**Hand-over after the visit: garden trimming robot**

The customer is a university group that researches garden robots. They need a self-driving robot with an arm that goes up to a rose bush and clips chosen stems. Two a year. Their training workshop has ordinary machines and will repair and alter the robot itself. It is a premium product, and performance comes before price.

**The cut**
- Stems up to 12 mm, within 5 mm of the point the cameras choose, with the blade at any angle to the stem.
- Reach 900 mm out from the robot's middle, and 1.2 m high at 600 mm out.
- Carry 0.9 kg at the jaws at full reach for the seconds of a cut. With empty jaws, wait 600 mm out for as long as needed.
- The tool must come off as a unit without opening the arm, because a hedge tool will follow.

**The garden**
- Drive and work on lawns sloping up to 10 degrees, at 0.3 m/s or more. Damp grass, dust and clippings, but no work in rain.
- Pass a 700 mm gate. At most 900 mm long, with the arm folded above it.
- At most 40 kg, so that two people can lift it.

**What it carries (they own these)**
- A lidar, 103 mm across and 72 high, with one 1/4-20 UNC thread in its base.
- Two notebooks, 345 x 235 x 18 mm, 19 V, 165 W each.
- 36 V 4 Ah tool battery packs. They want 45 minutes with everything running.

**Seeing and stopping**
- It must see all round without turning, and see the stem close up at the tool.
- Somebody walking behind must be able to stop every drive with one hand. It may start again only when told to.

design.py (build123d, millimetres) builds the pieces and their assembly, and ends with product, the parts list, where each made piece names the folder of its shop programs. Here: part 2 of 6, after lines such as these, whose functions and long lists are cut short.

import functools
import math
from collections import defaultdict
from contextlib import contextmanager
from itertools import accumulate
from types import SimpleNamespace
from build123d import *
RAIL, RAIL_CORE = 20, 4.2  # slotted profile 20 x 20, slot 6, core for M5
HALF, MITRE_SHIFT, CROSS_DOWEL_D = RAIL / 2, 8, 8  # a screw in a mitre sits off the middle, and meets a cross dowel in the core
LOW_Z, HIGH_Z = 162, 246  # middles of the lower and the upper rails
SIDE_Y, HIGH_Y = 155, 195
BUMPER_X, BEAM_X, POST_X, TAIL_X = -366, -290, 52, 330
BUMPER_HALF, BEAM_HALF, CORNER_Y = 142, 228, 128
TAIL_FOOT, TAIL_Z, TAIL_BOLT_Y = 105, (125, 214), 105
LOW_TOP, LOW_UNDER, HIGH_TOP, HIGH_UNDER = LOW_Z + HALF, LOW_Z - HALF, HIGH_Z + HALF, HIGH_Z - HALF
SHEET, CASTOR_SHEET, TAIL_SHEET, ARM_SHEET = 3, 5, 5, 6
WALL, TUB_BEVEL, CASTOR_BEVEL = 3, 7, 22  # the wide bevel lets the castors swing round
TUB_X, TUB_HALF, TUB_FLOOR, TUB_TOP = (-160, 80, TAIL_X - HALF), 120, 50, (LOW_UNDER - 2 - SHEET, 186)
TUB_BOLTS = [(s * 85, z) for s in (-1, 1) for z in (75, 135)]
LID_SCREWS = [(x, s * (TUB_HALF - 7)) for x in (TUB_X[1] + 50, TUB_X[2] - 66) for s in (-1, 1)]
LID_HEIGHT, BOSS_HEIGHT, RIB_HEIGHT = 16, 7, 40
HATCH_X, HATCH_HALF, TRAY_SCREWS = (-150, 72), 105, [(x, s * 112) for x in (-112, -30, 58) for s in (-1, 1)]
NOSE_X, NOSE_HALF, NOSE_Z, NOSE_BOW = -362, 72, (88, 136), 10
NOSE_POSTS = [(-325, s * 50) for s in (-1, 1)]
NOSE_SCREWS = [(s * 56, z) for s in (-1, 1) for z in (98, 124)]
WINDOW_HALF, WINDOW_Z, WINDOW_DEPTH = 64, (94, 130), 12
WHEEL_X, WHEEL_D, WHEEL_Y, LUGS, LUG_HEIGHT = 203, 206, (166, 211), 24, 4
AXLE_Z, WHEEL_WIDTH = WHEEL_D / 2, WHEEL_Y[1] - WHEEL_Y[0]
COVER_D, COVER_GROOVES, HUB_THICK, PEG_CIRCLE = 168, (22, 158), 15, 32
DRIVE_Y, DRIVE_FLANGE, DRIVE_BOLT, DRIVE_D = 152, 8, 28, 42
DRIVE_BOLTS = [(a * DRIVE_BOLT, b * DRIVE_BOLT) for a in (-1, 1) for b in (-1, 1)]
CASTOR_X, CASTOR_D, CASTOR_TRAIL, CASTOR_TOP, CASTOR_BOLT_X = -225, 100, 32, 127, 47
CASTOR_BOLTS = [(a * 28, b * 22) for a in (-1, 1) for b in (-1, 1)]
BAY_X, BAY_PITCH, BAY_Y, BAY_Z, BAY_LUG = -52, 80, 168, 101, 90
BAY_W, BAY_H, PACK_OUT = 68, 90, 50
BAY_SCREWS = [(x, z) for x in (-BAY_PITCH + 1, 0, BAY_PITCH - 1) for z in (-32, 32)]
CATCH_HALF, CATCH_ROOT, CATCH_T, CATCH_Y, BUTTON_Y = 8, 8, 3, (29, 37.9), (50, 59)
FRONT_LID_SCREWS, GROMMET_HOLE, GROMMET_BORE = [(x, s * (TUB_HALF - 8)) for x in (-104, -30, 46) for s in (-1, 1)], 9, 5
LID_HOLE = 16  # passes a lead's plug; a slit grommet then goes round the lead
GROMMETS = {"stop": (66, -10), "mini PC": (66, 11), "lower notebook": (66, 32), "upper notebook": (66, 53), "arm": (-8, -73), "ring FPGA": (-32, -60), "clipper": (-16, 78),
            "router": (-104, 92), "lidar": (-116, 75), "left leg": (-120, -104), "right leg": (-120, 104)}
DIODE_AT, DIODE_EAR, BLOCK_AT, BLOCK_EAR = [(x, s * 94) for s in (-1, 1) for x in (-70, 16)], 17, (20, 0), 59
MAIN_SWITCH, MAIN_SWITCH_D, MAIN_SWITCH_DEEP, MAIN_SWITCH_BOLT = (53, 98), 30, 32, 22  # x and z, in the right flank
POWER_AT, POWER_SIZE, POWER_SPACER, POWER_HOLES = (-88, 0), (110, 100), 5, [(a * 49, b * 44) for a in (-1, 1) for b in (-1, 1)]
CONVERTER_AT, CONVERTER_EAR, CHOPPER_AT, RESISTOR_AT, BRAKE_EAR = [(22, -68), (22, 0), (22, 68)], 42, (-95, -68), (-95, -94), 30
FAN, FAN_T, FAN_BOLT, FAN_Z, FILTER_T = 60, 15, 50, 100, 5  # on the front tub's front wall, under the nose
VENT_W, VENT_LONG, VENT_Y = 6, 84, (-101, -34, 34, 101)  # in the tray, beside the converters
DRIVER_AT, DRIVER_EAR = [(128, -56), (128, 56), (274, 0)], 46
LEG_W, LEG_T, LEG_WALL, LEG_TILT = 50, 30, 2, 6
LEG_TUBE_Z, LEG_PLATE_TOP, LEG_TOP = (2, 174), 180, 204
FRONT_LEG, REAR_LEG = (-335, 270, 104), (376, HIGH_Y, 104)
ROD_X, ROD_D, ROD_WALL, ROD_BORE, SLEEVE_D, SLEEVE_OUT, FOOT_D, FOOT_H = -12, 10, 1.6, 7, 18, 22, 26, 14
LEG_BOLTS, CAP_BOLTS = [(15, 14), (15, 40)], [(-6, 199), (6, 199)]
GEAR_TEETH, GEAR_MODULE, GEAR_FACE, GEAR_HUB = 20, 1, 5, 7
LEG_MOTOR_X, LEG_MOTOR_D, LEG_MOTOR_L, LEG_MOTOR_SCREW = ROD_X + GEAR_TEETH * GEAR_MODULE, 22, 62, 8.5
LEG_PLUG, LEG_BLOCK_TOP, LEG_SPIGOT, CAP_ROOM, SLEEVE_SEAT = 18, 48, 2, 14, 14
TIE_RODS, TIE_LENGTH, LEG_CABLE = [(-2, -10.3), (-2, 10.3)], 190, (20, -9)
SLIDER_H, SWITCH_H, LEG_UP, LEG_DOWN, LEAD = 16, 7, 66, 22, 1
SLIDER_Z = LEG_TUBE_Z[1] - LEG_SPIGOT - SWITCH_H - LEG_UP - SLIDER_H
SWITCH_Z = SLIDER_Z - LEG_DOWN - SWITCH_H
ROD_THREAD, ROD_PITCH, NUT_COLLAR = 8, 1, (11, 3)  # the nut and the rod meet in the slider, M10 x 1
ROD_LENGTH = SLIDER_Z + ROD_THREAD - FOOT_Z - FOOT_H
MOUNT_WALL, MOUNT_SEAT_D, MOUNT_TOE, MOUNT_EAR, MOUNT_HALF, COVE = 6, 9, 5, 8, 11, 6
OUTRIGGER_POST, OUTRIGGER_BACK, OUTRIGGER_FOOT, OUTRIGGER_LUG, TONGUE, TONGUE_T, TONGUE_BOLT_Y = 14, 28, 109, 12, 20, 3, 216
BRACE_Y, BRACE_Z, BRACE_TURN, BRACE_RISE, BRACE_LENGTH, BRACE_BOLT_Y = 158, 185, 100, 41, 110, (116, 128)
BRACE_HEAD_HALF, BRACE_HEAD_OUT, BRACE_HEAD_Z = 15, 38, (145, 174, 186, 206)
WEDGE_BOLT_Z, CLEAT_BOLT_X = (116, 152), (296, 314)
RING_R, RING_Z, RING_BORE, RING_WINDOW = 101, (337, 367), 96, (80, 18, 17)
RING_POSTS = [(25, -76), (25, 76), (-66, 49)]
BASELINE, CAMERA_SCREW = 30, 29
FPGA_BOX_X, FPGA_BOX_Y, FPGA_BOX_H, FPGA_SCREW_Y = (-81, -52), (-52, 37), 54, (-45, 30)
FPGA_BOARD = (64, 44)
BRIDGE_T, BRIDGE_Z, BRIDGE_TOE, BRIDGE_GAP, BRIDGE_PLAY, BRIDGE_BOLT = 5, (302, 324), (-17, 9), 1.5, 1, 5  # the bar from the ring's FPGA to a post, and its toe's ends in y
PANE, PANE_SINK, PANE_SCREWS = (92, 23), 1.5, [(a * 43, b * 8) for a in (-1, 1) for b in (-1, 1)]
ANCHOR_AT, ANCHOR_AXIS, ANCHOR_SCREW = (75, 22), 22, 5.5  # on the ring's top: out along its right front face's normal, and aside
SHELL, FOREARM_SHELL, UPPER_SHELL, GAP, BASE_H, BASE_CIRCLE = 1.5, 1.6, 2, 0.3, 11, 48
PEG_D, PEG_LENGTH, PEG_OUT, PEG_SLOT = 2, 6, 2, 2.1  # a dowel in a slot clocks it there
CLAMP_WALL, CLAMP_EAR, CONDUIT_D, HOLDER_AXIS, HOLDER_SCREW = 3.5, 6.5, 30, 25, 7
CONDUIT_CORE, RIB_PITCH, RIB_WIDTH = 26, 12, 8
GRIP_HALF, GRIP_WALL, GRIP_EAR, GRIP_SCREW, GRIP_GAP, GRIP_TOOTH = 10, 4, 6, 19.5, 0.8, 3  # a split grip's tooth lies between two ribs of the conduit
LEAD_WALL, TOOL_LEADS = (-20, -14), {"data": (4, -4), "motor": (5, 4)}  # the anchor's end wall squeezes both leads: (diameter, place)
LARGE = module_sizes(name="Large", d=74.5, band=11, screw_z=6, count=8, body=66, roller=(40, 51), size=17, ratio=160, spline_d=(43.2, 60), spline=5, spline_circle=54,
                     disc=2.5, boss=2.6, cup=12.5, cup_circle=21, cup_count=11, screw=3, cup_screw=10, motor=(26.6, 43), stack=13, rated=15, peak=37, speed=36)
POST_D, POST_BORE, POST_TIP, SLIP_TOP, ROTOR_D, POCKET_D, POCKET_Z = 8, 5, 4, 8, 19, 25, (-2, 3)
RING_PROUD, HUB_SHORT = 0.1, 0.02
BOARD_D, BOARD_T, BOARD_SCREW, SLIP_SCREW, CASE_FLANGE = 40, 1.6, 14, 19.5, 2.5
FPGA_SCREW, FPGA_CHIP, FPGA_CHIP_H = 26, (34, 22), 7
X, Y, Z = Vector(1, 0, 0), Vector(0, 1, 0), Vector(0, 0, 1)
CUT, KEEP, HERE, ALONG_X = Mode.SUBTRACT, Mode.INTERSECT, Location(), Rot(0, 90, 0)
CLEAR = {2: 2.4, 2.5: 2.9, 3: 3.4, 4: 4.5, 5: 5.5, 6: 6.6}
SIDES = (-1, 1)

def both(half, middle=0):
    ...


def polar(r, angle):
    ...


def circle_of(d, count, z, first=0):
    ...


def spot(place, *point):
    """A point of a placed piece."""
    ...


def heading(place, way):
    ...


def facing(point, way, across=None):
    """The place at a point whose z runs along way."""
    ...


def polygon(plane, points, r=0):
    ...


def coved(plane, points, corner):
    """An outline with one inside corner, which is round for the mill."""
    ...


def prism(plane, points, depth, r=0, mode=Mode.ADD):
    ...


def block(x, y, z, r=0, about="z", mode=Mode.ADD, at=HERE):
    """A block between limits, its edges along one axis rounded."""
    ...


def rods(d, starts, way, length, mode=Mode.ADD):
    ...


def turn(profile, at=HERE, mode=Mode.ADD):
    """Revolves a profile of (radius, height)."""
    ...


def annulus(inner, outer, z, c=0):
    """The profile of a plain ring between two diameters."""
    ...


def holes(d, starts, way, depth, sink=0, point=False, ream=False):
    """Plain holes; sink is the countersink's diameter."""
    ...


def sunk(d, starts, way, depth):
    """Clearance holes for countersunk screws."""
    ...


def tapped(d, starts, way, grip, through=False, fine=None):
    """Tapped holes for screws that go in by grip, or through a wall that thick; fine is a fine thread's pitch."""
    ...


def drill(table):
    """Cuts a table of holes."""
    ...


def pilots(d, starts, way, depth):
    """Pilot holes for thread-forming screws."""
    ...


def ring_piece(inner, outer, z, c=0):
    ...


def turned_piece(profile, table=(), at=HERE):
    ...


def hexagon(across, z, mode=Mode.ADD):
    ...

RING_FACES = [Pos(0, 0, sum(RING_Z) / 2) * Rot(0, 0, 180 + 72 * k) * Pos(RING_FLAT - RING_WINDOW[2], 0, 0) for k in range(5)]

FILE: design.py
ANCHOR = Rot(0, 0, 108) * Pos(*ANCHOR_AT, RING_Z[1]) * Rot(0, 0, 90)
FPGA_SCREWS = [(-62, y) for y in FPGA_SCREW_Y]


def make_camera_ring():
    wide, high, deep = RING_WINDOW
    with BuildPart() as ring:
        prism(Plane.XY.offset(RING_Z[0]), [polar(RING_R, 72 * k) for k in range(5)], RING_Z[1] - RING_Z[0], 6)
        chamfer(ring.edges().group_by(Axis.Z)[-1], 1.2)
        rods(RING_BORE, [(0, 0, RING_Z[0])], Z, 40, CUT)
        for face in RING_FACES:
            block((0, deep + 1), both(wide / 2), both(high / 2), 2, "x", CUT, face)
            block((deep - PANE_SINK, deep + 1), both(PANE[0] / 2), both(PANE[1] / 2), mode=CUT, at=face)
            pilots(2.2, [spot(face, deep - PANE_SINK, *p) for p in PANE_SCREWS], heading(face, -X), 6)
            block((-20, 0), both(7), both(3), mode=CUT, at=face)  # way for the ribbon cable
            pilots(2.2, [spot(face, 0, y, 0) for y in both(CAMERA_SCREW)], heading(face, -X), 7)
        drill(holes(CLEAR[5], [(*p, RING_Z[0]) for p in RING_POSTS], Z, 30) + holes(10.5, [(*p, RING_Z[0] + RAIL) for p in RING_POSTS], Z, 10))
        pilots(2.9, [(*p, RING_Z[0]) for p in FPGA_SCREWS], Z, 9)
        pilots(3, [spot(ANCHOR, x, 0, 0) for x in both(ANCHOR_SCREW)], -Z, 6)
    return ring.part


GRIP_SCREWS = [(0, y) for y in both(GRIP_SCREW)]


def grip_half(side, closed=False, foot=0):
    """The lower (-1) or the upper (1) half of a grip round the conduit, whose axis is x.

    A closed one takes the conduit's end and clamps the leads; foot is how far below the axis it stands.
    """
    start, outside = LEAD_WALL[0] if closed else -GRIP_HALF, CONDUIT_D / 2 + GRIP_WALL
    with BuildPart() as half:
        rods(2 * outside, [(start, 0, 0)], X, GRIP_HALF - start)
        block(both(GRIP_HALF), both(GRIP_SCREW + 4), both(GRIP_EAR + 2 * (side < 0)), 3)
        if foot:
            block((start, GRIP_HALF), both(8), (-foot, 0))
        back = LEAD_WALL[1] if closed else start
        bore = [(back, CONDUIT_D), (-GRIP_TOOTH / 2, CONDUIT_D), (-GRIP_TOOTH / 2, CONDUIT_CORE + 0.4), (GRIP_TOOTH / 2, CONDUIT_CORE + 0.4), (GRIP_TOOTH / 2, CONDUIT_D), (GRIP_HALF, CONDUIT_D)]
        turn([(0, back), *[(d / 2, x) for x, d in bore], (0, GRIP_HALF)], ALONG_X, CUT)
        if closed:
            for d, y in TOOL_LEADS.values():
                rods(d, [(start, y, 0)], X, back - start, CUT)
        split(bisect_by=Plane.XY.offset(side * GRIP_GAP / 2), keep=Keep.TOP if side > 0 else Keep.BOTTOM)
        if side > 0:
            drill(holes(CLEAR[3], [(*p, 0) for p in GRIP_SCREWS], Z, GRIP_EAR))
            rods(6.5, [(*p, GRIP_EAR) for p in GRIP_SCREWS], Z, outside, CUT)
        else:
            pilots(2.9, [(*p, 0) for p in GRIP_SCREWS], -Z, GRIP_EAR + 2)
    return half.part


ANCHOR_SCREWS = [(x, 0, -CONDUIT_D / 2 - 0.5) for x in both(ANCHOR_SCREW)]


def make_conduit_anchor():
    """Holds the conduit's lower end on top of the ring, above the cameras' view"""
    with BuildPart() as anchor:
        add(grip_half(-1, True, ANCHOR_AXIS))
        drill(holes(CLEAR[3], ANCHOR_SCREWS, -Z, ANCHOR_AXIS, sink=5.8))
        rods(5.8, ANCHOR_SCREWS, Z, 2, CUT)
    return anchor.part


def make_anchor_cap():
    return grip_half(1, True)


def make_ring_window():
    with BuildPart() as window:
        with BuildSketch():
            RectangleRounded(PANE[0] - 0.4, PANE[1] - 0.4, 1)
            with Locations(*PANE_SCREWS):
                Circle(1.3, mode=CUT)
        extrude(amount=2)
    return window.part


def lenses(places, start):
    """Board cameras with M12 x 0.5 lenses, looking along x."""
    for y, z in places:
        block((start, start + 6), both(6.5, y), both(6.5, z), 1, "x")
    rods(12, [(start + 6, y, z) for y, z in places], X, 7)
    rods(7, [(start + 12, y, z) for y, z in places], X, 1, CUT)


def make_stereo_camera():
    with BuildPart() as camera:
        block((0, BOARD_T), both(CAMERA_SCREW + 4), both(7.5))
        lenses([(y, 0) for y in both(BASELINE / 2)], BOARD_T)
        drill(holes(2.4, [(0, y, 0) for y in both(CAMERA_SCREW)], X, BOARD_T))
    return camera.part


FPGA_AT = Pos(FPGA_BOX_X[0] + 7, sum(FPGA_BOX_Y) / 2, RING_Z[0] - FPGA_BOARD[1] / 2 - 0.2)
FPGA_FACE, (BRIDGE_X, BRIDGE_Y) = FPGA_AT.position.X + FPGA_CHIP_H, (RING_POSTS[2][0] + HALF, RING_POSTS[2][1])
BRIDGE = [(FPGA_FACE + BRIDGE_GAP, BRIDGE_TOE[0]), (BRIDGE_X + BRIDGE_T, BRIDGE_TOE[0]), (BRIDGE_X + BRIDGE_T, BRIDGE_Y + HALF), (BRIDGE_X, BRIDGE_Y + HALF),
          (BRIDGE_X, BRIDGE_TOE[1]), (FPGA_FACE + BRIDGE_GAP, BRIDGE_TOE[1])]
BRIDGE_BOLTS = [(BRIDGE_Y, z) for z in both(BRIDGE_BOLT, sum(BRIDGE_Z) / 2)]
BRIDGE_HOLES = holes(CLEAR[4], [(BRIDGE_X, *p) for p in BRIDGE_BOLTS], X, BRIDGE_T)


def make_fpga_box():
    top, (x0, x1), (y0, y1) = RING_Z[0], FPGA_BOX_X, FPGA_BOX_Y
    middle = (y0 + y1) / 2
    with BuildPart() as box:
        block((x0, x1), (y0, y1), (top - FPGA_BOX_H, top), 3)
        rods(16, [(x0 + 1, middle - 12, top - FPGA_BOX_H)], Z, FPGA_BOX_H - 14)
        block((x0 + WALL, x1 - 2), both(FPGA_BOARD[0] / 2 - 2, middle), (top - FPGA_BOX_H + WALL, top), mode=CUT)
        block((-0.2, BOARD_T + 0.2), both(FPGA_BOARD[0] / 2 + 0.2), (-FPGA_BOARD[1] / 2, 30), mode=CUT, at=FPGA_AT)
        block((x0 + 1, FPGA_AT.position.X - 0.2), both(3, middle), (top - FPGA_BOX_H + 1, top))  # backs the board against the gap pad
        block((x1 - 3, x1), both(12, middle), (top - 14, top), mode=CUT)
        block((BRIDGE_X - BRIDGE_PLAY / 2, x1), (BRIDGE_TOE[0] - BRIDGE_PLAY, y1), (BRIDGE_Z[0] - BRIDGE_PLAY, top), mode=CUT)  # passes the heat bridge
        rods(LID_HOLE, [(x1 - 12, middle - 18, top - FPGA_BOX_H)], Z, WALL, CUT)  # passes the leads with their plugs
        for z in (top - FPGA_BOX_H + WALL, top - 28):  # vents, toward the arm's foot
            with Locations((x1, middle, z + 6)), GridLocations(1, 6, 1, 10):
                Box(6, 3, 12, mode=CUT)
        drill(holes(CLEAR[3], [(*p, top) for p in FPGA_SCREWS], -Z, 5) + holes(7, [(*p, top - 5) for p in FPGA_SCREWS], -Z, FPGA_BOX_H))
    return box.part


def make_heat_bridge():
    """Leads the ring FPGA's heat through a gap pad into the post beside it, and so down to the arm plate"""
    with BuildPart() as bridge:
        extrude(coved(Plane.XY.offset(BRIDGE_Z[0]), BRIDGE, 4), BRIDGE_Z[1] - BRIDGE_Z[0], dir=Z)
        drill(BRIDGE_HOLES)
    return bridge.part


def make_bridge_pad():
    with BuildPart() as pad:
        block((FPGA_FACE, FPGA_FACE + BRIDGE_GAP), BRIDGE_TOE, (FPGA_AT.position.Z - FPGA_CHIP[1] / 2, BRIDGE_Z[1]))
    return pad.part


def make_fpga_board():
    """The chips face +x."""
    with BuildPart() as board:
        block((0, BOARD_T), both(FPGA_BOARD[0] / 2), both(FPGA_BOARD[1] / 2))
        block((BOARD_T, FPGA_CHIP_H), both(FPGA_CHIP[0] / 2), both(FPGA_CHIP[1] / 2))
        drill(holes(2.4, [(0, y, 0) for y in both(FPGA_SCREW)], X, BOARD_T))
    return board.part


# ---------------------------------------------------------------- chassis
TUB_INSIDE, BOSS_TOP = TUB_FLOOR + WALL, TUB_FLOOR + WALL + BOSS_HEIGHT
POWER_SCREWS = [(POWER_AT[0] + x, POWER_AT[1] + y) for x, y in POWER_HOLES]
CONVERTER_SCREWS = [(x + d, y) for x, y in CONVERTER_AT for d in both(CONVERTER_EAR)]
BRAKE_SCREWS = [(x + d, y) for x, y in (CHOPPER_AT, RESISTOR_AT) for d in both(BRAKE_EAR)]
UNDER_LID_SCREWS = [(x + d, y) for x, y in DIODE_AT for d in both(DIODE_EAR)] + [(BLOCK_AT[0], BLOCK_AT[1] + d) for d in both(BLOCK_EAR)]
MAIN_SWITCH_AT = facing((MAIN_SWITCH[0], TUB_HALF, MAIN_SWITCH[1]), Y, Z)
FAN_AT = facing((TUB_X[0], 0, FAN_Z), X, Y)
FAN_BOLTS = [(a * FAN_BOLT / 2, b * FAN_BOLT / 2) for a in SIDES for b in SIDES]
DRIVER_SCREWS = [(x, y + d) for x, y in DRIVER_AT for d in both(DRIVER_EAR)]
TUB_WAY, TAIL_WAY_Z = (both(45), (92, 132)), 168  # the cable ways between the tubs and out at the tail


def tub_plan(x, inset=0):
    """The outline of a tub, or of what lies so far inside it; its corners are bevelled."""
    (front, back), half, bevel = (x[0] + inset, x[1] - inset), TUB_HALF - inset, TUB_BEVEL - 0.6 * inset
    lead = CASTOR_BEVEL - 0.6 * inset if x[0] == TUB_X[0] else bevel
    return [(front, -half, lead), (back, -half, bevel), (back, half, bevel), (front, half, lead)]


def tub(x, top, bosses):
    prism(Plane.XY.offset(TUB_FLOOR), tub_plan(x), top - TUB_FLOOR)
    prism(Plane.XY.offset(TUB_INSIDE), tub_plan(x, WALL), top - TUB_INSIDE, mode=CUT)
    rods(9, [(*p, TUB_INSIDE) for p in bosses], Z, BOSS_HEIGHT)


def tub_way(x):
    (left, right), (low, high) = TUB_WAY
    prism(Plane.YZ.offset(x), [(left, low, 6), (right, low, 6), (right, high, 6), (left, high, 6)], WALL, mode=CUT)


def make_front_tub():
    with BuildPart() as front:
        tub(TUB_X[:2], TUB_TOP[0], TRAY_SCREWS)
        prism(Plane.XY.offset(TUB_FLOOR), [(HATCH_X[0], -HATCH_HALF, 14), (HATCH_X[1], -HATCH_HALF, 3), (HATCH_X[1], HATCH_HALF, 3), (HATCH_X[0], HATCH_HALF, 14)], WALL, mode=CUT)
        rods(5, [(*p, TUB_FLOOR) for p in TRAY_SCREWS], Z, BOSS_TOP - TUB_FLOOR, CUT)
        for x, y in FRONT_LID_SCREWS:  # corbels
            wall, inner = math.copysign(TUB_HALF - 1, y), y - math.copysign(5, y)
            prism(Plane.YZ.offset(x - 5), [(wall, TUB_TOP[0]), (inner, TUB_TOP[0]), (inner, TUB_TOP[0] - 9), (wall, TUB_TOP[0] - 21)], 10)
        pilots(3.5, [(*p, TUB_TOP[0]) for p in FRONT_LID_SCREWS], -Z, 8)
        drill(holes(MAIN_SWITCH_D + 0.5, [MAIN_SWITCH_AT.position], -Y, WALL) + holes(CLEAR[4], [spot(MAIN_SWITCH_AT, x, 0, 0) for x in both(MAIN_SWITCH_BOLT)], -Y, WALL))
        tub_way(TUB_X[1] - WALL)
        with BuildSketch(Plane(FAN_AT)):  # the fan's grille
            with GridLocations(7.5, 1, 7, 1):
                Rectangle(5.5, FAN)
            Circle(FAN / 2 - 1.5, mode=KEEP)
        extrude(amount=WALL, mode=CUT)
        drill(holes(CLEAR[4], [spot(FAN_AT, *p, 0) for p in FAN_BOLTS], X, WALL))
        drill(holes(CLEAR[5], [(TUB_X[1], *p) for p in TUB_BOLTS], -X, WALL) + holes(4, [(TUB_X[0], *p) for p in NOSE_SCREWS], X, WALL))
        for s in SIDES:
            drill(holes(4, [(BAY_X + x, s * TUB_HALF, BAY_Z + z) for x, z in BAY_SCREWS], -s * Y, WALL)
                  + holes(10, [(x, s * TUB_HALF, BAY_Z) for x in both(BAY_PITCH / 2, BAY_X)], -s * Y, WALL))
    return front.part


def make_fan():
    """It blows along z."""
    with BuildPart() as fan:
        block(both(FAN / 2), both(FAN / 2), (0, FAN_T), 4)
        rods(FAN - 3, [(0, 0, 0)], Z, FAN_T, CUT)
        turn(annulus(0, 26, (1, FAN_T), 1))
        with Locations((0, 0, FAN_T - 1)), PolarLocations(20.5, 4, 45):
            Box(18, 2.5, 2)
        with BuildSketch(Plane.XY.offset(3)), PolarLocations(19.5, 7):
            Rectangle(15, 1, rotation=20)
        extrude(amount=8)
        drill(holes(CLEAR[4], [(*p, 0) for p in FAN_BOLTS], Z, FAN_T))
    return fan.part


def make_fan_filter():
    """A frame with a guard and a mesh."""
    with BuildPart() as frame:
        block(both(FAN / 2), both(FAN / 2), (-FILTER_T, 0), 4)
        with BuildSketch():
            with GridLocations(1, 5, 1, 11):
                Rectangle(FAN, 4)
            Circle(FAN / 2 - 1.5, mode=KEEP)
        extrude(amount=-FILTER_T, mode=CUT)
        drill(holes(CLEAR[4], [(*p, 0) for p in FAN_BOLTS], -Z, FILTER_T))
    return frame.part


FRONT_LID_THREADS = tapped(3, [(*p, 0) for p in UNDER_LID_SCREWS], Z, SHEET, through=True)


def make_front_lid(drilled=True):
    """Keeps rain and clippings out of the front tub"""
    with BuildPart() as lid:
        with BuildSketch():
            add(polygon(Plane.XY, tub_plan((TUB_X[0], TUB_X[1] - 0.5)), 3))
            with Locations(*FRONT_LID_SCREWS):
                Circle(2, mode=CUT)
            with Locations(*GROMMETS.values()):
                Circle(LID_HOLE / 2, mode=CUT)
        extrude(amount=SHEET)
        if drilled:
            drill(FRONT_LID_THREADS)
    return lid.part


def make_main_switch():
    """The origin lies under its flange."""
    with BuildPart() as switch:
        block(both(MAIN_SWITCH_BOLT + 6), both(18), (0, 4), 5)
        turn(annulus(0, MAIN_SWITCH_D, (-MAIN_SWITCH_DEEP, 0), 0.5))
        drill(holes(CLEAR[4], [(x, 0, 0) for x in both(MAIN_SWITCH_BOLT)], Z, 4) + holes(8.1, [(0, 0, 4)], -Z, 14))
    return switch.part


def make_main_switch_knob():
    with BuildPart() as knob:
        turn([(0, -9.9), (4, -9.9), (4, 4.2), (14, 4.2), (14, 8, 1), (0, 8)])
        block(both(14), both(4), (7, 20), 3)
    return knob.part


TRAY_THREADS = tapped(3, [(*p, SHEET) for p in POWER_SCREWS + CONVERTER_SCREWS + BRAKE_SCREWS], -Z, SHEET, through=True)


def make_tray(drilled=True):
    """Shuts the front tub from below, cools the converters, and comes down with the fuses on it"""
    with BuildPart() as tray:
        with BuildSketch():
            add(polygon(Plane.XY, tub_plan(TUB_X[:2], 1), 3))
            with Locations(*TRAY_SCREWS):
                Circle(CLEAR[4] / 2, mode=CUT)
            with Locations(*[(HATCH_X[0] + 3, y) for y in both(40)]):  # drains
                Circle(3, mode=CUT)
            with Locations(*[(CONVERTER_AT[0][0], y) for y in VENT_Y]):  # the fan's air leaves here
                SlotOverall(VENT_LONG, VENT_W, mode=CUT)
        extrude(amount=SHEET)
        if drilled:
            drill(TRAY_THREADS)
    return tray.part


def make_rear_tub():
    with BuildPart() as rear:
        tub(TUB_X[1:], TUB_TOP[1], DRIVER_SCREWS)
        pilots(2.9, [(*p, BOSS_TOP) for p in DRIVER_SCREWS], -Z, BOSS_HEIGHT + 1.5)
        for x in both(DRIVE_BOLT + 8 - WALL / 2, WHEEL_X):  # two ribs tie the wheels' seats together
            block(both(WALL / 2, x), both(TUB_HALF - 1), (TUB_INSIDE, TUB_INSIDE + RIB_HEIGHT))
        rods(6, [(x, 30, TUB_FLOOR) for x in (TUB_X[1] + 12, WHEEL_X, TUB_X[2] - 12)], Z, WALL, CUT)  # drains
        tub_way(TUB_X[1])
        for x, y in LID_SCREWS:
            block(both(5, x), both(5, y), (TUB_INSIDE, TUB_TOP[1]))
        pilots(3.5, [(*p, TUB_TOP[1]) for p in LID_SCREWS], -Z, 12)
        for s in SIDES:
            block(both(DRIVE_BOLT + 8, WHEEL_X), both(4.5, s * (TUB_HALF - 5.5)), (TUB_INSIDE, AXLE_Z + DRIVE_BOLT + 8))
            block((TUB_X[2] - 14, TUB_X[2] - 1), both(8, s * TAIL_BOLT_Y), (TUB_INSIDE, TAIL_Z[0] + 8))
            rods(DRIVE_D + 1, [(WHEEL_X, s * TUB_HALF, AXLE_Z)], -s * Y, 10, CUT)
            rods(5, [(WHEEL_X + x, s * TUB_HALF, AXLE_Z + z) for x, z in DRIVE_BOLTS], -s * Y, 10, CUT)
        rods(6, [(TUB_X[2], y, TAIL_Z[0]) for y in both(TAIL_BOLT_Y)], -X, 14, CUT)
        block((TUB_X[2] - WALL, TUB_X[2]), both(30), both(8, TAIL_WAY_Z), 7, "x", CUT)
        drill(holes(CLEAR[5], [(TUB_X[1], *p) for p in TUB_BOLTS], X, WALL))
    return rear.part


def make_tub_lid():
    x, top = (TUB_X[1], TUB_X[2] - 1), TUB_TOP[1] + LID_HEIGHT
    with BuildPart() as lid:
        prism(Plane.XY.offset(TUB_TOP[1]), tub_plan(x), LID_HEIGHT)
        chamfer(lid.edges().group_by(Axis.Z)[-1], 4)
        block((x[0] + 7, x[1] - 7), both(TUB_HALF - 13), (TUB_TOP[1], top - 2.4), 6, mode=CUT)
        for u, v in LID_SCREWS:
            block(both(4.5, u), both(8, math.copysign(TUB_HALF - 3, v)), (TUB_TOP[1] + WALL, top), mode=CUT)
        drill(holes(4, [(*p, TUB_TOP[1]) for p in LID_SCREWS], Z, WALL))
    return lid.part


def nose_plan(z, inset, half, end):
    """The nose from above: straight flanks and a bowed front."""
    with BuildSketch(Plane.XY.offset(z)) as plan:
        with BuildLine():
            Polyline((NOSE_X + inset, -half), (end, -half), (end, half), (NOSE_X + inset, half))
            ThreePointArc((NOSE_X + inset, half), (NOSE_X + inset - NOSE_BOW, 0), (NOSE_X + inset, -half))
        make_face()
    return plan.sketch


WINDOW_SCREWS = [(NOSE_X + WINDOW_DEPTH + WALL, y, sum(WINDOW_Z) / 2) for y in both(50)]


def make_nose():
    low, top = NOSE_Z
    with BuildPart() as nose:
        extrude(nose_plan(low, 0, NOSE_HALF, TUB_X[0]), top - low, dir=Z)
        chamfer(nose.edges().group_by(Axis.Z)[-1].sort_by(Axis.X)[:-1], 3)
        for s in SIDES:  # skirts
            prism(Plane.YZ.offset(NOSE_X + 6), [(s * (NOSE_HALF - 1), low), (s * (NOSE_HALF + 7), low), (s * (NOSE_HALF + 7), low + 4), (s * (NOSE_HALF - 1), low + 22)], TUB_X[0] - NOSE_X - 6)
        block((NOSE_X + WINDOW_DEPTH + WALL, TUB_X[0] - 13), both(NOSE_HALF - WALL), (low, top - WALL), 4, mode=CUT)
        block((TUB_X[0] - 14, TUB_X[0] - WALL), both(46), (low, top - WALL), mode=CUT)
        block((TUB_X[0] - WALL, TUB_X[0]), both(FAN / 2 + 2), (low, top - WALL), mode=CUT)  # the fan draws its air from under the nose
        block((NOSE_X - 20, NOSE_X + WINDOW_DEPTH), both(WINDOW_HALF + 0.3), (WINDOW_Z[0] - 0.3, WINDOW_Z[1] + 0.3), mode=CUT)
        drill(holes(CLEAR[3], WINDOW_SCREWS, -X, WALL))
        pilots(3.5, [(TUB_X[0], *p) for p in NOSE_SCREWS], -X, 12)
        rods(12, [(*p, top) for p in NOSE_POSTS], Z, LOW_TOP - top)
        pilots(3.5, [(*p, LOW_TOP) for p in NOSE_POSTS], -Z, 12)
    return nose.part


def make_nose_window():
    with BuildPart() as window:
        extrude(nose_plan(WINDOW_Z[0], 0, WINDOW_HALF, NOSE_X + WINDOW_DEPTH), WINDOW_Z[1] - WINDOW_Z[0], dir=Z)
        for s in SIDES:
            block((NOSE_X - 20, NOSE_X + 1.5), both(27, s * 31), (WINDOW_Z[0] + 5, WINDOW_Z[1] - 5), 2, "x", CUT)
        pilots(2.9, [(NOSE_X + WINDOW_DEPTH, *p[1:]) for p in WINDOW_SCREWS], -X, 8)
    return window.part


# Battery holder and packs: the origin lies on the tub's wall, +y points outward.
BAY_DEPTH, BAY_BACK = BAY_Y - TUB_HALF, 5


def make_battery_holder():
    top = LOW_UNDER - BAY_Z
    with BuildPart() as holder:
        block(both(BAY_PITCH + 4), (0, BAY_DEPTH), (-top, top), 4, "y")
        block(both(BAY_LUG + 6), (SIDE_Y - TUB_HALF - 12, BAY_DEPTH), (top - 5, top))
        for x in both(BAY_PITCH / 2):
            block(both(BAY_W / 2 + 0.3, x), (BAY_BACK, BAY_DEPTH), (-BAY_H / 2, BAY_H / 2 + 0.4), 5, "y", CUT)
            block(both(12.2, x), (0, BAY_BACK), both(7.2), mode=CUT)
            block(both(16.2, x), (0, 2), both(10.2), mode=CUT)
            block(both(CATCH_HALF + 1, x), (CATCH_Y[0] - 1, CATCH_Y[1] + 0.1), (BAY_H / 2, BAY_H / 2 + 2), mode=CUT)  # takes the pack's catch
        pilots(3.5, [(x, 0, z) for x, z in BAY_SCREWS], Y, 12)
        drill(holes(CLEAR[4], [(x, SIDE_Y - TUB_HALF, top) for x in both(BAY_LUG)], -Z, 5))
    return holder.part


def make_battery_contact():
    with BuildPart() as contact:
        block(both(16), (0, 2), both(10))
        block(both(12), (2, BAY_BACK), both(7))
    return contact.part


def make_battery():
    top = BAY_H / 2
    with BuildPart() as pack:
        block(both(BAY_W / 2), (BAY_BACK, BAY_DEPTH + 1), both(BAY_H / 2), 5, "y")
        block(both(BAY_PITCH / 2 - 2), (BAY_DEPTH + 0.5, BAY_DEPTH + PACK_OUT - 8), (-54, 50), 10, "y")
        fillet(pack.edges().group_by(Axis.Y)[-1], 5)
        block(both(CATCH_HALF + 1), (CATCH_ROOT, BUTTON_Y[1] + 0.8), (top - CATCH_T - 4, top + 10), mode=CUT)
        # A springy tongue carries the catch and, in front of the holder, the button that lets it go.
        prism(Plane.YZ.offset(-CATCH_HALF), [(CATCH_ROOT, top - CATCH_T), (BUTTON_Y[1], top - CATCH_T), (BUTTON_Y[1], top + 8, 1), (BUTTON_Y[0], top + 8, 1), (BUTTON_Y[0], top),
                                             (CATCH_Y[1], top), (CATCH_Y[1], top + 1.2), (CATCH_Y[0], top), (CATCH_ROOT, top)], 2 * CATCH_HALF)
        for s in SIDES:
            block(both(1.5, s * (BAY_PITCH / 2 - 2)), (BAY_DEPTH + 8, BAY_DEPTH + 24), (-40, 36), 3, "x", CUT)
    return pack.part


def make_battery_bumper():
    """The pack's ribbed rubber end."""
    near, far = BAY_DEPTH + 12, BAY_DEPTH + PACK_OUT
    with BuildPart() as bumper:
        block(both(27), (near, far), (-58, 56), 14, "x")
        block(both(28), (near - 1, far - 8), (-54, 50), mode=CUT)
        with Locations(*[(0, far, z) for z in range(-42, 43, 14)]):
            Box(60, 3, 3, mode=CUT)
        with Locations(*[(x, far, 0) for x in range(-18, 19, 9)]):
            Box(2, 2, 130, mode=CUT)
    return bumper.part


def make_power_board():
    with BuildPart() as board:
        block(both(POWER_SIZE[0] / 2), both(POWER_SIZE[1] / 2), (0, BOARD_T))
        drill(holes(3.2, [(*p, 0) for p in POWER_HOLES], Z, BOARD_T))
    return board.part


def flanged_unit(size, ear, fins="y"):
    """A cased unit with a base plate and two ears along x; its fins run along x or y."""
    with BuildPart() as unit:
        block(both(size[0] / 2), both(size[1] / 2), (2, size[2]), 3)
        if fins == "x":
            with Locations((0, 0, size[2])), GridLocations(1, 8, 1, int(size[1] / 8) - 1):
                Box(size[0], 4, 24, mode=CUT)
        elif fins:
            with Locations((0, 0, size[2])), GridLocations(8, 1, int(size[0] / 8) - 1, 1):
                Box(4, size[1], 8, mode=CUT)
        block(both(ear + 5), both(size[1] / 2), (0, 2), 3)
        drill(holes(CLEAR[3], [(x, 0, 0) for x in both(ear)], Z, 2))
    return unit.part


def make_converter():
    return flanged_unit((72, 58, 28), CONVERTER_EAR, "x")


def make_ideal_diode():
    return flanged_unit((24, 20, 12), DIODE_EAR)


def make_distribution_block():
    return flanged_unit((108, 40, 28), BLOCK_EAR, None)


def make_brake_chopper():
    return flanged_unit((50, 28, 20), BRAKE_EAR)


def make_brake_resistor():
    return flanged_unit((50, 18, 16), BRAKE_EAR)


def make_motor_driver():
    return flanged_unit((80, 56, 24), DRIVER_EAR)

# ---------------------------------------------------------------- wheels (z along the axle, outward)
def make_drive_housing():
    """Ribbed socket for a wheel drive; the origin lies on the tub's wall."""
    deep = DRIVE_Y - TUB_HALF
    with BuildPart() as housing:
        for z, wide, high, r in ((0, 206, 132, 30), (deep * 0.55, 188, 122, 40), (deep, 130, 98, 36)):
            with BuildSketch(Plane.XY.offset(z)), Locations((0, high / 2 + TUB_FLOOR + 2 - AXLE_Z)):
                RectangleRounded(wide, high, r)
        loft()
        for s in SIDES:  # pockets between the ribs
            for y in (-12, 24):
                block(both(18, s * 57), both(16, y), (0, 18), 6, mode=CUT)
        block(both(60), (44, 66), (0, 14), 6, mode=CUT)
        rods(DRIVE_D + 0.4, [(0, 0, 0)], Z, deep, CUT)
        drill(holes(CLEAR[4], [(*p, 0) for p in DRIVE_BOLTS], Z, deep))
    return housing.part


def make_wheel_gearmotor():
    """Motor, planetary gearhead and square flange; the origin lies under the flange."""
    r = DRIVE_D / 2
    with BuildPart() as motor:
        turn([(0, -122), (r - 2, -122, 1), (r - 2, -112), (r, -112), (r, -58), (r - 3, -58), (r - 3, -50), (r, -50), (r, 0), (0, 0)])
        block(both(DRIVE_BOLT + 7), both(DRIVE_BOLT + 7), (0, DRIVE_FLANGE), 7)
        rods(12.1, [(0, 0, -30)], Z, 40, CUT)
        drill(holes(CLEAR[4], [(*p, 0) for p in DRIVE_BOLTS], Z, DRIVE_FLANGE) + holes(8, [(*p, 6) for p in DRIVE_BOLTS], Z, 2))
    return motor.part


def make_wheel_shaft():
    """The gearmotor's output: drive disc, two pegs and an M12 thread."""
    face = WHEEL_Y[0] - DRIVE_Y
    with BuildPart() as shaft:
        turn([(0, -29.9), (6, -29.9), (6, DRIVE_FLANGE + 0.2), (23, DRIVE_FLANGE + 0.2), (23, face), (6, face), (6, face + 33, 1), (0, face + 33)])
        rods(7, circle_of(PEG_CIRCLE, 2, face), Z, 8)
    return shaft.part


COVER_SEAT, COVER_SKIRT, COVER_BARB = WHEEL_WIDTH - 21, 1.2, 0.8


def tread_lug():
    with BuildPart() as lug:
        for x, wide, long in ((0, 11, 20.6), (LUG_HEIGHT + 0.95, 6, 12.6)):
            with BuildSketch(Plane.YZ.offset(x)):
                Rectangle(wide, long)
        loft(ruled=True)
    return lug.part


def make_drive_wheel():
    r, rim = WHEEL_D / 2 - LUG_HEIGHT, COVER_D / 2 + 0.3
    with BuildPart() as wheel:
        turn([(6.2, 0), (r, 0, 3), (r, WHEEL_WIDTH, 3), (rim, WHEEL_WIDTH), (rim, COVER_SEAT + 2.2), (rim + 0.6, COVER_SEAT + 2.2), (rim + 0.6, COVER_SEAT),
              (rim - 3, COVER_SEAT), (rim - 3, COVER_SEAT - 1.5), (rim + 6, COVER_SEAT - 13), (rim + 6, 4), (34, 4), (24, HUB_THICK), (6.2, HUB_THICK)])
        with BuildSketch(Plane.XY.offset(3)):
            with PolarLocations(59, 6):
                Rectangle(68, 2.4)
        extrude(amount=9)
        for row, z in enumerate(both(9.6, WHEEL_WIDTH / 2)):
            with Locations((0, 0, z)), PolarLocations(r - 1, LUGS, start_angle=row * 180 / LUGS):
                add(tread_lug())
        rods(7.3, circle_of(PEG_CIRCLE, 2, 0), Z, 9, CUT)
    return wheel.part


def make_wheel_cover():
    r, top = COVER_D / 2, WHEEL_WIDTH
    with BuildPart() as cover:
        turn([(0, top), (r, top, 1.5), (r, COVER_SEAT + 2), (r + COVER_BARB, COVER_SEAT + 2), (r, COVER_SEAT), (r - COVER_SKIRT, COVER_SEAT),
              (r - COVER_SKIRT, top - 3), (0, top - 3)])
        with BuildSketch(Plane.XY.offset(top - 3)) as openings:
            with PolarLocations(74, 3):
                Ellipse(40, 45)
            Circle(r - 8, mode=KEEP)
            fillet(openings.vertices().filter_by(lambda v: math.hypot(v.X, v.Y) > r - 9 and abs(v.Y) > 1), 3)
        extrude(amount=3, mode=CUT)
        for d in COVER_GROOVES:
            turn([(d / 2 - 0.7, top), (d / 2, top - 0.8), (d / 2 + 0.7, top)], mode=CUT)
        block((3 - r, 0), both(1), (top - 1, top))  # a tie across both grooves keeps the first layer in one piece
        with BuildSketch(Plane.XY.offset(COVER_SEAT)):  # slits let the skirt spring in
            with PolarLocations(r, 36):
                Rectangle(6, 2)
        extrude(amount=top - 3 - COVER_SEAT, mode=CUT)
    return cover.part


# Swivel castor: the origin lies on the ground under the swivel.
def make_castor_mount():
    with BuildPart() as mount:
        block(both(36), both(30), (CASTOR_TOP - 2.5, CASTOR_TOP), 6)
        turn([(0, CASTOR_TOP - 17), (12, CASTOR_TOP - 17), (12, CASTOR_TOP - 14), (7, CASTOR_TOP - 14), (7, CASTOR_TOP - 8), (24, CASTOR_TOP - 8), (26, CASTOR_TOP - 2.5), (0, CASTOR_TOP - 2.5)])
        drill(holes(CLEAR[5], [(*p, CASTOR_TOP) for p in CASTOR_BOLTS], -Z, 2.5))
    return mount.part


def make_castor_fork():
    crown, axle = CASTOR_TOP - 8.1, CASTOR_D / 2
    with BuildPart() as fork:
        turn(annulus(14.1, 54, (crown - 5.8, crown)))
        for y in (-18, 20.5):
            prism(Plane.XZ.offset(-y), [(-17, crown - 2), (24, crown - 2), (CASTOR_TRAIL + 11, axle - 10), (CASTOR_TRAIL - 8, axle - 10)], 2.5, 1.5)
        rods(6.2, [(CASTOR_TRAIL, -21, axle)], Y, 42, CUT)
    return fork.part


def make_castor_rim():
    return turned_piece([(3.05, -17.8), (9, -17.8), (9, -8), (30, -6), (36, -15), (40, -15), (40, 15), (36, 15), (30, 6), (9, 8), (9, 17.8), (3.05, 17.8)])


def make_castor_tyre():
    with BuildPart() as tyre:
        turn(annulus(80, CASTOR_D, both(15)))
        fillet(tyre.edges().filter_by(GeomType.CIRCLE).group_by(SortBy.RADIUS)[-1], 7)
    return tyre.part


# ---------------------------------------------------------------- legs
LEG_IN = (LEG_W / 2 - LEG_WALL - 0.15, LEG_T / 2 - LEG_WALL - 0.15)
LEG_TUBE_HOLES = holes(8, [(x, -LEG_T / 2, z) for x, z in LEG_BOLTS], Y, LEG_WALL) + holes(CLEAR[4], [(x, LEG_T / 2, z) for x, z in LEG_BOLTS], -Y, LEG_WALL)
LEG_UNDER = LEG_TUBE_Z[1] - LEG_SPIGOT
SWITCH_X, SWITCH_Y, SWITCH_BODY = -14, -9.3, 6.5


def leg_place(side, front):
    """Front legs splay along the diagonal, rear legs backward."""
    x, y, z = FRONT_LEG if front else REAR_LEG
    return Pos(x, side * y, z) * Rot(0, 0, -90 - side * 45 if front else 90) * Rot(-LEG_TILT, 0, 0)


def make_leg_tube():
    with BuildPart() as tube:
        with BuildSketch(Plane.XY.offset(LEG_TUBE_Z[0])):
            RectangleRounded(LEG_W, LEG_T, LEG_WALL + 0.5)
            RectangleRounded(LEG_W - 2 * LEG_WALL, LEG_T - 2 * LEG_WALL, 0.5, mode=CUT)
        extrude(amount=LEG_TUBE_Z[1] - LEG_TUBE_Z[0])
        drill(LEG_TUBE_HOLES)
    return tube.part


def make_leg_end_block():
    """Holds the guide sleeve and the lower switch, and backs the tube at its two bolts"""
    x, y = LEG_IN
    with BuildPart() as end:
        block(both(LEG_W / 2), both(LEG_T / 2), (0, LEG_TUBE_Z[0]), LEG_WALL + 0.5)
        block(both(x), both(y), (LEG_TUBE_Z[0], LEG_PLUG), 1.5)
        block((5, x), both(y), (LEG_PLUG, LEG_BLOCK_TOP), 1.5)
        block(both(7, SWITCH_X), (-y, -6), (LEG_PLUG, SWITCH_Z))
        rods(SLEEVE_SEAT, [(ROD_X, 0, 0)], Z, SWITCH_Z, CUT)
        drill(holes(CLEAR[3], [(*p, 0) for p in TIE_RODS], Z, LEG_PLUG) + holes(CLEAR[4], [(u, y, z) for u, z in LEG_BOLTS], -Y, LEG_T)
              + holes(8, [(u, -y, z) for u, z in LEG_BOLTS], Y, 5.85))
    return end.part


SLEEVE = [(ROD_D / 2 + 0.05, -SLEEVE_OUT, 0.3), (SLEEVE_D / 2 - 1, -SLEEVE_OUT, 1.5), (SLEEVE_D / 2 - 1, 0), (SLEEVE_SEAT / 2 - 0.15, 0), (SLEEVE_SEAT / 2 - 0.15, LEG_PLUG - 1, 0.6), (ROD_D / 2 + 0.05, LEG_PLUG - 1, 0.3)]
FOOT = [(0, 0), (FOOT_D / 2, 0), (FOOT_D / 2, 4), (6, 10), (6, FOOT_H), (ROD_BORE / 2 - 0.03, FOOT_H), (ROD_BORE / 2 - 0.03, FOOT_H + 9, 0.5), (0, FOOT_H + 9)]
ROD = [(ROD_D / 2 - ROD_WALL, 0), (ROD_D / 2, 0), (ROD_D / 2, ROD_LENGTH, 0.6), (ROD_D / 2 - ROD_WALL, ROD_LENGTH)]
ROD_HOLES = holes(ROD_BORE, [(0, 0, 0)], Z, 11, ream=True)


def make_leg_sleeve():
    return turned_piece(SLEEVE)


def make_leg_foot():
    return turned_piece(FOOT)


def make_leg_rod():
    return turned_piece(ROD, ROD_HOLES)


SLIDER_X, SLIDER_HALF = (-10.5, 8), 12.7
SLIDER_THREAD = tapped(ROD_D, [(0, 0, SLIDER_H)], -Z, SLIDER_H, through=True, fine=ROD_PITCH)


def make_leg_slider():
    """Runs on the tube's walls. The nut is screwed into it down to its collar, and the rod is screwed up hard against the nut, both with threadlocker"""
    with BuildPart() as slider:
        block(SLIDER_X, both(SLIDER_HALF), (0, SLIDER_H), 2)
        drill(SLIDER_THREAD)
    return slider.part


def make_lead_nut():
    with BuildPart() as nut:
        turn(annulus(0, ROD_D, (ROD_THREAD, SLIDER_H + 0.5), 0.3))
        hexagon(NUT_COLLAR[0], (SLIDER_H, SLIDER_H + NUT_COLLAR[1]))
        rods(6.05, [(0, 0, 0)], Z, 2 * SLIDER_H, CUT)
    return nut.part


def make_lead_screw():
    """Tr6 x 1, with its journal turned to 4."""
    low = SLIDER_Z - LEG_DOWN + 4
    return turned_piece([(0, low), (3, low, 0.5), (3, LEG_UNDER), (2.003, LEG_UNDER), (2.003, LEG_PLATE_TOP), (1.99, LEG_PLATE_TOP), (1.99, LEG_PLATE_TOP + 12, 0.3), (0, LEG_PLATE_TOP + 12)])


LEG_PLATE_HOLES = (holes(CLEAR[3], [(*p, LEG_PLATE_TOP) for p in TIE_RODS], -Z, 8) + holes(4.5, [(*LEG_CABLE, LEG_PLATE_TOP)], -Z, 8) + holes(10, [(ROD_X, 0, LEG_PLATE_TOP)], -Z, 8)
                   + holes(7, [(LEG_MOTOR_X, 0, LEG_PLATE_TOP)], -Z, 8) + sunk(2, [(LEG_MOTOR_X, y, LEG_PLATE_TOP) for y in both(LEG_MOTOR_SCREW)], -Z, 8))
LEG_BEARING, LEG_SEAT = (4, 13, 5), 13.02  # the outer ring is set in retaining compound


def make_leg_plate():
    """Carries the screw's bearing and the motor"""
    with BuildPart() as plate:
        block(both(LEG_W / 2), both(LEG_T / 2), (LEG_TUBE_Z[1], LEG_PLATE_TOP), LEG_WALL + 0.5)
        block(both(LEG_IN[0]), both(LEG_IN[1]), (LEG_UNDER, LEG_TUBE_Z[1]), 1.5)
        rods(LEG_SEAT, [(ROD_X, 0, LEG_UNDER)], Z, LEG_BEARING[2], CUT)
        drill(LEG_PLATE_HOLES)
    return plate.part


GEAR_ROOM = GEAR_MODULE * (GEAR_TEETH + 2) + 1
LEG_CAP_HOLES = (tapped(3, [(*p, LEG_PLATE_TOP) for p in TIE_RODS], Z, 7) + tapped(4, [(x, LEG_T / 2, z) for x, z in CAP_BOLTS], -Y, 8)
                 + holes(4.5, [(*LEG_CABLE, LEG_TOP)], -Z, LEG_TOP - LEG_PLATE_TOP) + tapped(6, [(*LEG_CABLE, LEG_TOP)], -Z, 5))


def gear_room():
    with BuildSketch(Plane.XY.offset(LEG_PLATE_TOP)) as room:
        with Locations((ROD_X, 0), (LEG_MOTOR_X, 0)):
            Circle(GEAR_ROOM / 2)
    return room.sketch


def make_leg_cap():
    with BuildPart() as cap:
        block(both(LEG_W / 2), both(LEG_T / 2), (LEG_PLATE_TOP, LEG_TOP), LEG_WALL + 0.5)
        extrude(gear_room(), CAP_ROOM, mode=CUT)
        drill(LEG_CAP_HOLES)
    return cap.part


GEAR_BACKLASH = 0.1
GEAR_BLANK = [(2, 0), (7, 0, 0.3), (7, GEAR_HUB), (GEAR_MODULE * (GEAR_TEETH / 2 + 1), GEAR_HUB), (GEAR_MODULE * (GEAR_TEETH / 2 + 1), GEAR_HUB + GEAR_FACE), (2, GEAR_HUB + GEAR_FACE)]
GEAR_HOLES = tapped(3, [(0, 7, GEAR_HUB / 2)], -Y, 5.7, through=True)


def make_leg_gear():
    """Involute spur gear, 20 degrees"""
    pitch = GEAR_MODULE * GEAR_TEETH / 2
    base, root, tip = pitch * math.cos(math.radians(20)), pitch - 1.25 * GEAR_MODULE, pitch + GEAR_MODULE
    involute = lambda r: math.degrees(math.tan(math.acos(base / r)) - math.acos(base / r))
    half = lambda r: math.degrees((math.pi * GEAR_MODULE / 2 - GEAR_BACKLASH) / 2 / pitch) + involute(pitch) - involute(max(r, base))
    radii = [root, base, pitch, (pitch + tip) / 2, tip + 0.4]
    with BuildPart() as gear:
        turn(GEAR_BLANK)
        with BuildSketch(Plane.XY.offset(GEAR_HUB)):
            with BuildLine():
                flanks = [[polar(r, 180 / GEAR_TEETH + s * (180 / GEAR_TEETH - half(r))) for r in radii] for s in SIDES]
                for flank in flanks:
                    Spline(*flank[1:])
                Polyline(flanks[0][1], flanks[0][0], flanks[1][0], flanks[1][1])
                Line(flanks[0][-1], flanks[1][-1])
            gap = make_face(mode=Mode.PRIVATE)
            with PolarLocations(0, GEAR_TEETH):
                add(gap)
        extrude(amount=GEAR_FACE, dir=Z, mode=CUT)
        drill(GEAR_HOLES)
    return gear.part


def make_leg_motor():
    """The origin lies in its front face."""
    with BuildPart() as motor:
        turn([(0, -LEG_MOTOR_L), (LEG_MOTOR_D / 2, -LEG_MOTOR_L, 1), (LEG_MOTOR_D / 2, 0, 0.3), (3.48, 0), (3.48, 2), (2.03, 2), (2.03, -12), (0, -12)])
        drill(holes(2, [(0, y, 0) for y in both(LEG_MOTOR_SCREW)], -Z, 5))
    return motor.part


def make_leg_motor_shaft():
    return ring_piece(0, 3.98, (-11.9, 20), 0.3)


def make_limit_switch():
    with BuildPart() as switch:
        block(both(6.4), both(2.9), (0, SWITCH_BODY))
    return switch.part


def make_switch_leaf():
    """The slider presses the leaf flat at the end of its way."""
    with BuildPart() as leaf:
        under = [(-6, SWITCH_BODY), (-4, SWITCH_BODY), (6, SWITCH_H + 0.6)]
        prism(Plane.XZ.offset(-1.8), under + [(x, z + 0.2) for x, z in reversed(under)], 3.6)
    return leaf.part


def make_leg_gland():
    with BuildPart() as gland:
        turn([(1.6, -5), (3, -5), (3, 0), (4, 0), (4, 9, 1), (1.6, 9)])
        hexagon(8, (0, 3))
        rods(3.2, [(0, 0, 0)], Z, 3, CUT)
    return gland.part


# Beam, outrigger, leg and brace make a triangle: the outrigger pulls and the brace pushes. A brace's head is drawn on its leg, the other mounts where they sit.
def brace_place(side):
    return Pos(BEAM_X, side * BRACE_Y, BRACE_Z) * Rot(0, 0, side * BRACE_TURN) * Rot(0, 90 - BRACE_RISE, 0)


def head_seat(side):
    return leg_place(side, True).inverse() * brace_place(side) * Pos(0, 0, BRACE_LENGTH) * Rot(180, 0, 0)


def beam_end(side):
    return facing((BEAM_X, side * BEAM_HALF, LOW_Z), -side * Y)


def core_screw(at):
    """The sunk hole for the screw in a rail that stands on a place, along its z."""
    rods(CLEAR[5], [at.position], heading(at, -Z), MOUNT_WALL, CUT)
    rods(MOUNT_SEAT_D, [spot(at, 0, 0, -MOUNT_WALL)], heading(at, -Z), 60, CUT)


def leg_threads(leg, deep, through=False):
    return tapped(4, [spot(leg, x, LEG_T / 2, z) for x, z in LEG_BOLTS], heading(leg, Y), deep, through)


def cap_holes(leg=HERE):
    return holes(CLEAR[4], [spot(leg, x, LEG_T / 2, z) for x, z in CAP_BOLTS], heading(leg, Y), MOUNT_EAR)


def outrigger_plans(side):
    """The post behind the leg, the arm to the beam's end, and the tongue on top of both, as (outline, height)."""
    upright, (near, far) = Pos(FRONT_LEG[0], side * FRONT_LEG[1]) * Rot(0, 0, -90 - side * 45), both(OUTRIGGER_POST / 2, LEG_BOLTS[0][0])
    post = [tuple(spot(upright, *p, 0))[:2] for p in ((near, LEG_T / 2), (far, LEG_T / 2), (far, OUTRIGGER_BACK), (near, OUTRIGGER_BACK))]
    plan = lambda y: [(BEAM_X - HALF, side * y), (BEAM_X + HALF, side * y), (BEAM_X + HALF, side * (BEAM_HALF + OUTRIGGER_LUG)), *post[:3][::side]]
    steps = (post, OUTRIGGER_FOOT, LOW_UNDER), (plan(BEAM_HALF), LOW_UNDER, LOW_TOP), (plan(BEAM_HALF - TONGUE), LOW_TOP, LOW_TOP + TONGUE_T)
    return [(polygon(Plane.XY.offset(low), corners), high - low) for corners, low, high in steps]


def outrigger_holes(side):
    return leg_threads(leg_place(side, True), OUTRIGGER_BACK - LEG_T / 2, True) + holes(CLEAR[4], [(BEAM_X, side * TONGUE_BOLT_Y, LOW_TOP + TONGUE_T)], -Z, TONGUE_T)


def outrigger(side, faced=True):
    with BuildPart() as mount:
        for plan, high in outrigger_plans(side):
            extrude(plan, high, dir=Z)
        if faced:
            split(bisect_by=Plane(leg_place(side, True) * facing(Y * LEG_T / 2, Y)), keep=Keep.TOP)
            core_screw(beam_end(side))
            drill(outrigger_holes(side))
    return mount.part


def make_left_outrigger():
    return outrigger(-1)


def make_right_outrigger():
    return outrigger(1)


def brace_foot_outline(side):
    toe, front, top = BRACE_BOLT_Y[0] - 6, BRACE_Y + 9, BRACE_Z + 9
    points = [(toe, LOW_TOP), (front, LOW_TOP), (front, top), (BRACE_Y - 11, top), (BRACE_BOLT_Y[1] + 9, LOW_TOP + MOUNT_TOE), (toe, LOW_TOP + MOUNT_TOE)]
    return coved(Plane.YZ.offset(BEAM_X), [(side * y, z) for y, z in points], 4)


def brace_foot_holes(side):
    return holes(CLEAR[4], [(BEAM_X, side * y, LOW_TOP) for y in BRACE_BOLT_Y], Z, MOUNT_TOE)


BRACE_HEAD = [(LEG_T / 2, BRACE_HEAD_Z[0]), *[(BRACE_HEAD_OUT, z) for z in BRACE_HEAD_Z[:2]], *[(LEG_T / 2 + MOUNT_EAR, z) for z in BRACE_HEAD_Z[2:]], (LEG_T / 2, BRACE_HEAD_Z[3])]


def brace_end(outline, half, seat, table):
    """A bar of that outline, faced square to the brace."""
    with BuildPart() as end:
        extrude(outline, half, both=True)
        split(bisect_by=Plane(seat), keep=Keep.BOTTOM)
        core_screw(seat)
        drill(table)
    return end.part


def brace_foot(side):
    return brace_foot_outline(side), MOUNT_HALF, brace_place(side), brace_foot_holes(side)


def brace_head(side):
    return coved(Plane.YZ, BRACE_HEAD, 3), BRACE_HEAD_HALF, head_seat(side), cap_holes()


def make_left_brace_foot():
    return brace_end(*brace_foot(-1))


def make_right_brace_foot():
    return brace_end(*brace_foot(1))


def make_left_brace_head():
    return brace_end(*brace_head(-1))


def make_right_brace_head():
    return brace_end(*brace_head(1))


def before_rear_leg(out, z):
    """The x and z of a point that lies so far in front of a rear leg's face."""
    lean = math.radians(LEG_TILT)
    return REAR_LEG[0] - (LEG_T / 2 + out) / math.cos(lean) - (z - REAR_LEG[2]) * math.tan(lean), z


REAR_MIDDLE = Pos(0, HIGH_Y, 0) * leg_place(-1, False)  # the rear mounts are drawn at y = 0
WEDGE_Z, WEDGE_Y = (WEDGE_BOLT_Z[0] - 8, WEDGE_BOLT_Z[1] + 8), (-HALF, LEG_BOLTS[0][0] + OUTRIGGER_POST / 2)
WEDGE = [(TAIL_X + HALF, WEDGE_Z[0]), *[before_rear_leg(0, z) for z in WEDGE_Z], (TAIL_X + HALF, WEDGE_Z[1])]
WEDGE_SEATS = [(TAIL_X + HALF + MOUNT_TOE, 0, z) for z in WEDGE_BOLT_Z]
WEDGE_HOLES = holes(CLEAR[4], [(TAIL_X + HALF, 0, z) for z in WEDGE_BOLT_Z], X, MOUNT_TOE) + leg_threads(REAR_MIDDLE, 8)
CLEAT_X, CLEAT_TOP = CLEAT_BOLT_X[0] - 8, REAR_LEG[2] + LEG_TOP - 2
CLEAT = [(CLEAT_X, HIGH_TOP), before_rear_leg(0, HIGH_TOP), before_rear_leg(0, CLEAT_TOP), before_rear_leg(MOUNT_EAR, CLEAT_TOP), before_rear_leg(MOUNT_EAR, HIGH_TOP + MOUNT_TOE), (CLEAT_X, HIGH_TOP + MOUNT_TOE)]
CLEAT_HOLES = holes(CLEAR[4], [(x, 0, HIGH_TOP) for x in CLEAT_BOLT_X], Z, MOUNT_TOE) + cap_holes(REAR_MIDDLE)


def make_leg_wedge():
    with BuildPart() as wedge:
        prism(Plane.XZ.offset(-WEDGE_Y[1]), WEDGE, WEDGE_Y[1] - WEDGE_Y[0])
        rods(MOUNT_SEAT_D, WEDGE_SEATS, X, RAIL, CUT)
        drill(WEDGE_HOLES)
    return wedge.part


def make_leg_cleat():
    with BuildPart() as cleat:
        extrude(coved(Plane.XZ, CLEAT, 4), MOUNT_HALF, both=True)
        drill(CLEAT_HOLES)
    return cleat.part


# ---------------------------------------------------------------- joint modules
def radial(m, z, r, crowded=False):
    """The ring of screws that holds a shell: (point, way in). A crowded ring leaves out the two that face along x, where no driver reaches."""
    ring = [(Vector(p), -Vector(*p[:2]).normalized()) for p in circle_of(2 * r, m.count, z, 180 / m.count)]
    return ring[1:-1] if crowded else ring


def peg(m, z, r, hand=1):
    """The dowel that clocks a shell, between two screws: (point, way in)."""
    point = Vector(*polar(r, hand * 90 / m.count), z)
    return point, -Vector(point.X, point.Y).normalized()


def peg_hole(m, z, hand=1):
    point, way = peg(m, z, m.r, hand)
    return holes(PEG_D - 0.02, [point], way, PEG_LENGTH - PEG_OUT + 0.8, point=True, ream=True)


def roller_circle(m):
    return (m.roller[1] + m.d) / 2


def housing_profile(m):
    seat, spline, face, end = m.roller[1] / 2 + 0.01, m.spline_d[1] / 2 + 0.01, m.roller_z[1] - RING_PROUD, m.gear_z[0] - CASE_FLANGE
    return [(seat, face, 0.3), (m.r, face, 0.3), (m.r, -m.band, 0.6), (m.body / 2, -m.band), (m.body / 2, end, 0.5), (spline, end, 0.4),
            (spline, m.gear_z[1]), (seat - 1.7, m.gear_z[1], 0.3), (seat - 1.7, m.roller_z[0], 0.3), (seat, m.roller_z[0])]


def housing_holes(m):
    return ([h for p, way in radial(m, -m.screw_z, m.r) for h in tapped(3, [p], way, 5.2)] + peg_hole(m, -m.screw_z, -1)
            + tapped(2, circle_of(roller_circle(m), m.count, m.roller_z[1] - RING_PROUD), -Z, 3) + tapped(m.screw, circle_of(m.spline_circle, m.count, m.gear_z[1]), Z, 12 - CASE_FLANGE - m.spline))


def retainer_profile(m):
    inner, outer = m.roller[0] / 2 + 2.75, m.r - 0.1
    return [(inner, m.roller_z[1], 0.3), (outer, m.roller_z[1], 0.3), (outer, -GAP), (inner, -GAP)]


def retainer_holes(m):
    return sunk(2, circle_of(roller_circle(m), m.count, -GAP), -Z, 2)


def flange_profile(m):
    hub, end = m.roller[0] / 2 + 0.005, m.roller_z[0] + HUB_SHORT
    return [(4.5, m.cup_z - 2), (5.99, m.cup_z - 2, 0.3), (5.99, end), (hub, end, 0.4), (hub, m.roller_z[1]), (hub + 1.5, m.roller_z[1], 0.3), (hub + 1.5, GAP),
            (m.r, GAP, 0.3), (m.r, m.band, 0.6), (m.r - 6, m.band, 0.3), (m.r - 6, POCKET_Z[1]), (POCKET_D / 2, POCKET_Z[1], 0.3), (POCKET_D / 2, POCKET_Z[0]), (4.5, POCKET_Z[0])]


def rim_holes(m):
    """In a rim that takes a shell at +z: its ring of screws and its dowel."""
    point, way = peg(m, m.screw_z, m.r)
    return [h for p, inward in radial(m, m.screw_z, m.r) for h in tapped(3, [p], inward, 6.2, through=True)] + holes(PEG_D - 0.02, [point], way, 6.2, ream=True)


def flange_holes(m):
    slip, end = circle_of(2 * SLIP_SCREW, 2, POCKET_Z[1]), m.roller_z[0] + HUB_SHORT
    return (rim_holes(m) + tapped(m.screw, circle_of(m.cup_circle, m.cup_count, end), Z, POCKET_Z[0] - end, through=True)
            + (tapped(2, slip, -Z, 2.5) if m is LARGE else tapped(2, slip, -Z, POCKET_Z[1] - GAP, through=True)))


def clamp_disc(m):
    with BuildPart() as disc:
        with BuildSketch(Plane.XY.offset(m.cup_z)):
            Circle(m.roller[0] / 2 + 1.5)
            Circle(6.2, mode=CUT)
            with PolarLocations(m.cup_circle / 2, m.cup_count):
                Circle(CLEAR[m.screw] / 2, mode=CUT)
        extrude(amount=m.disc)
    return disc.part
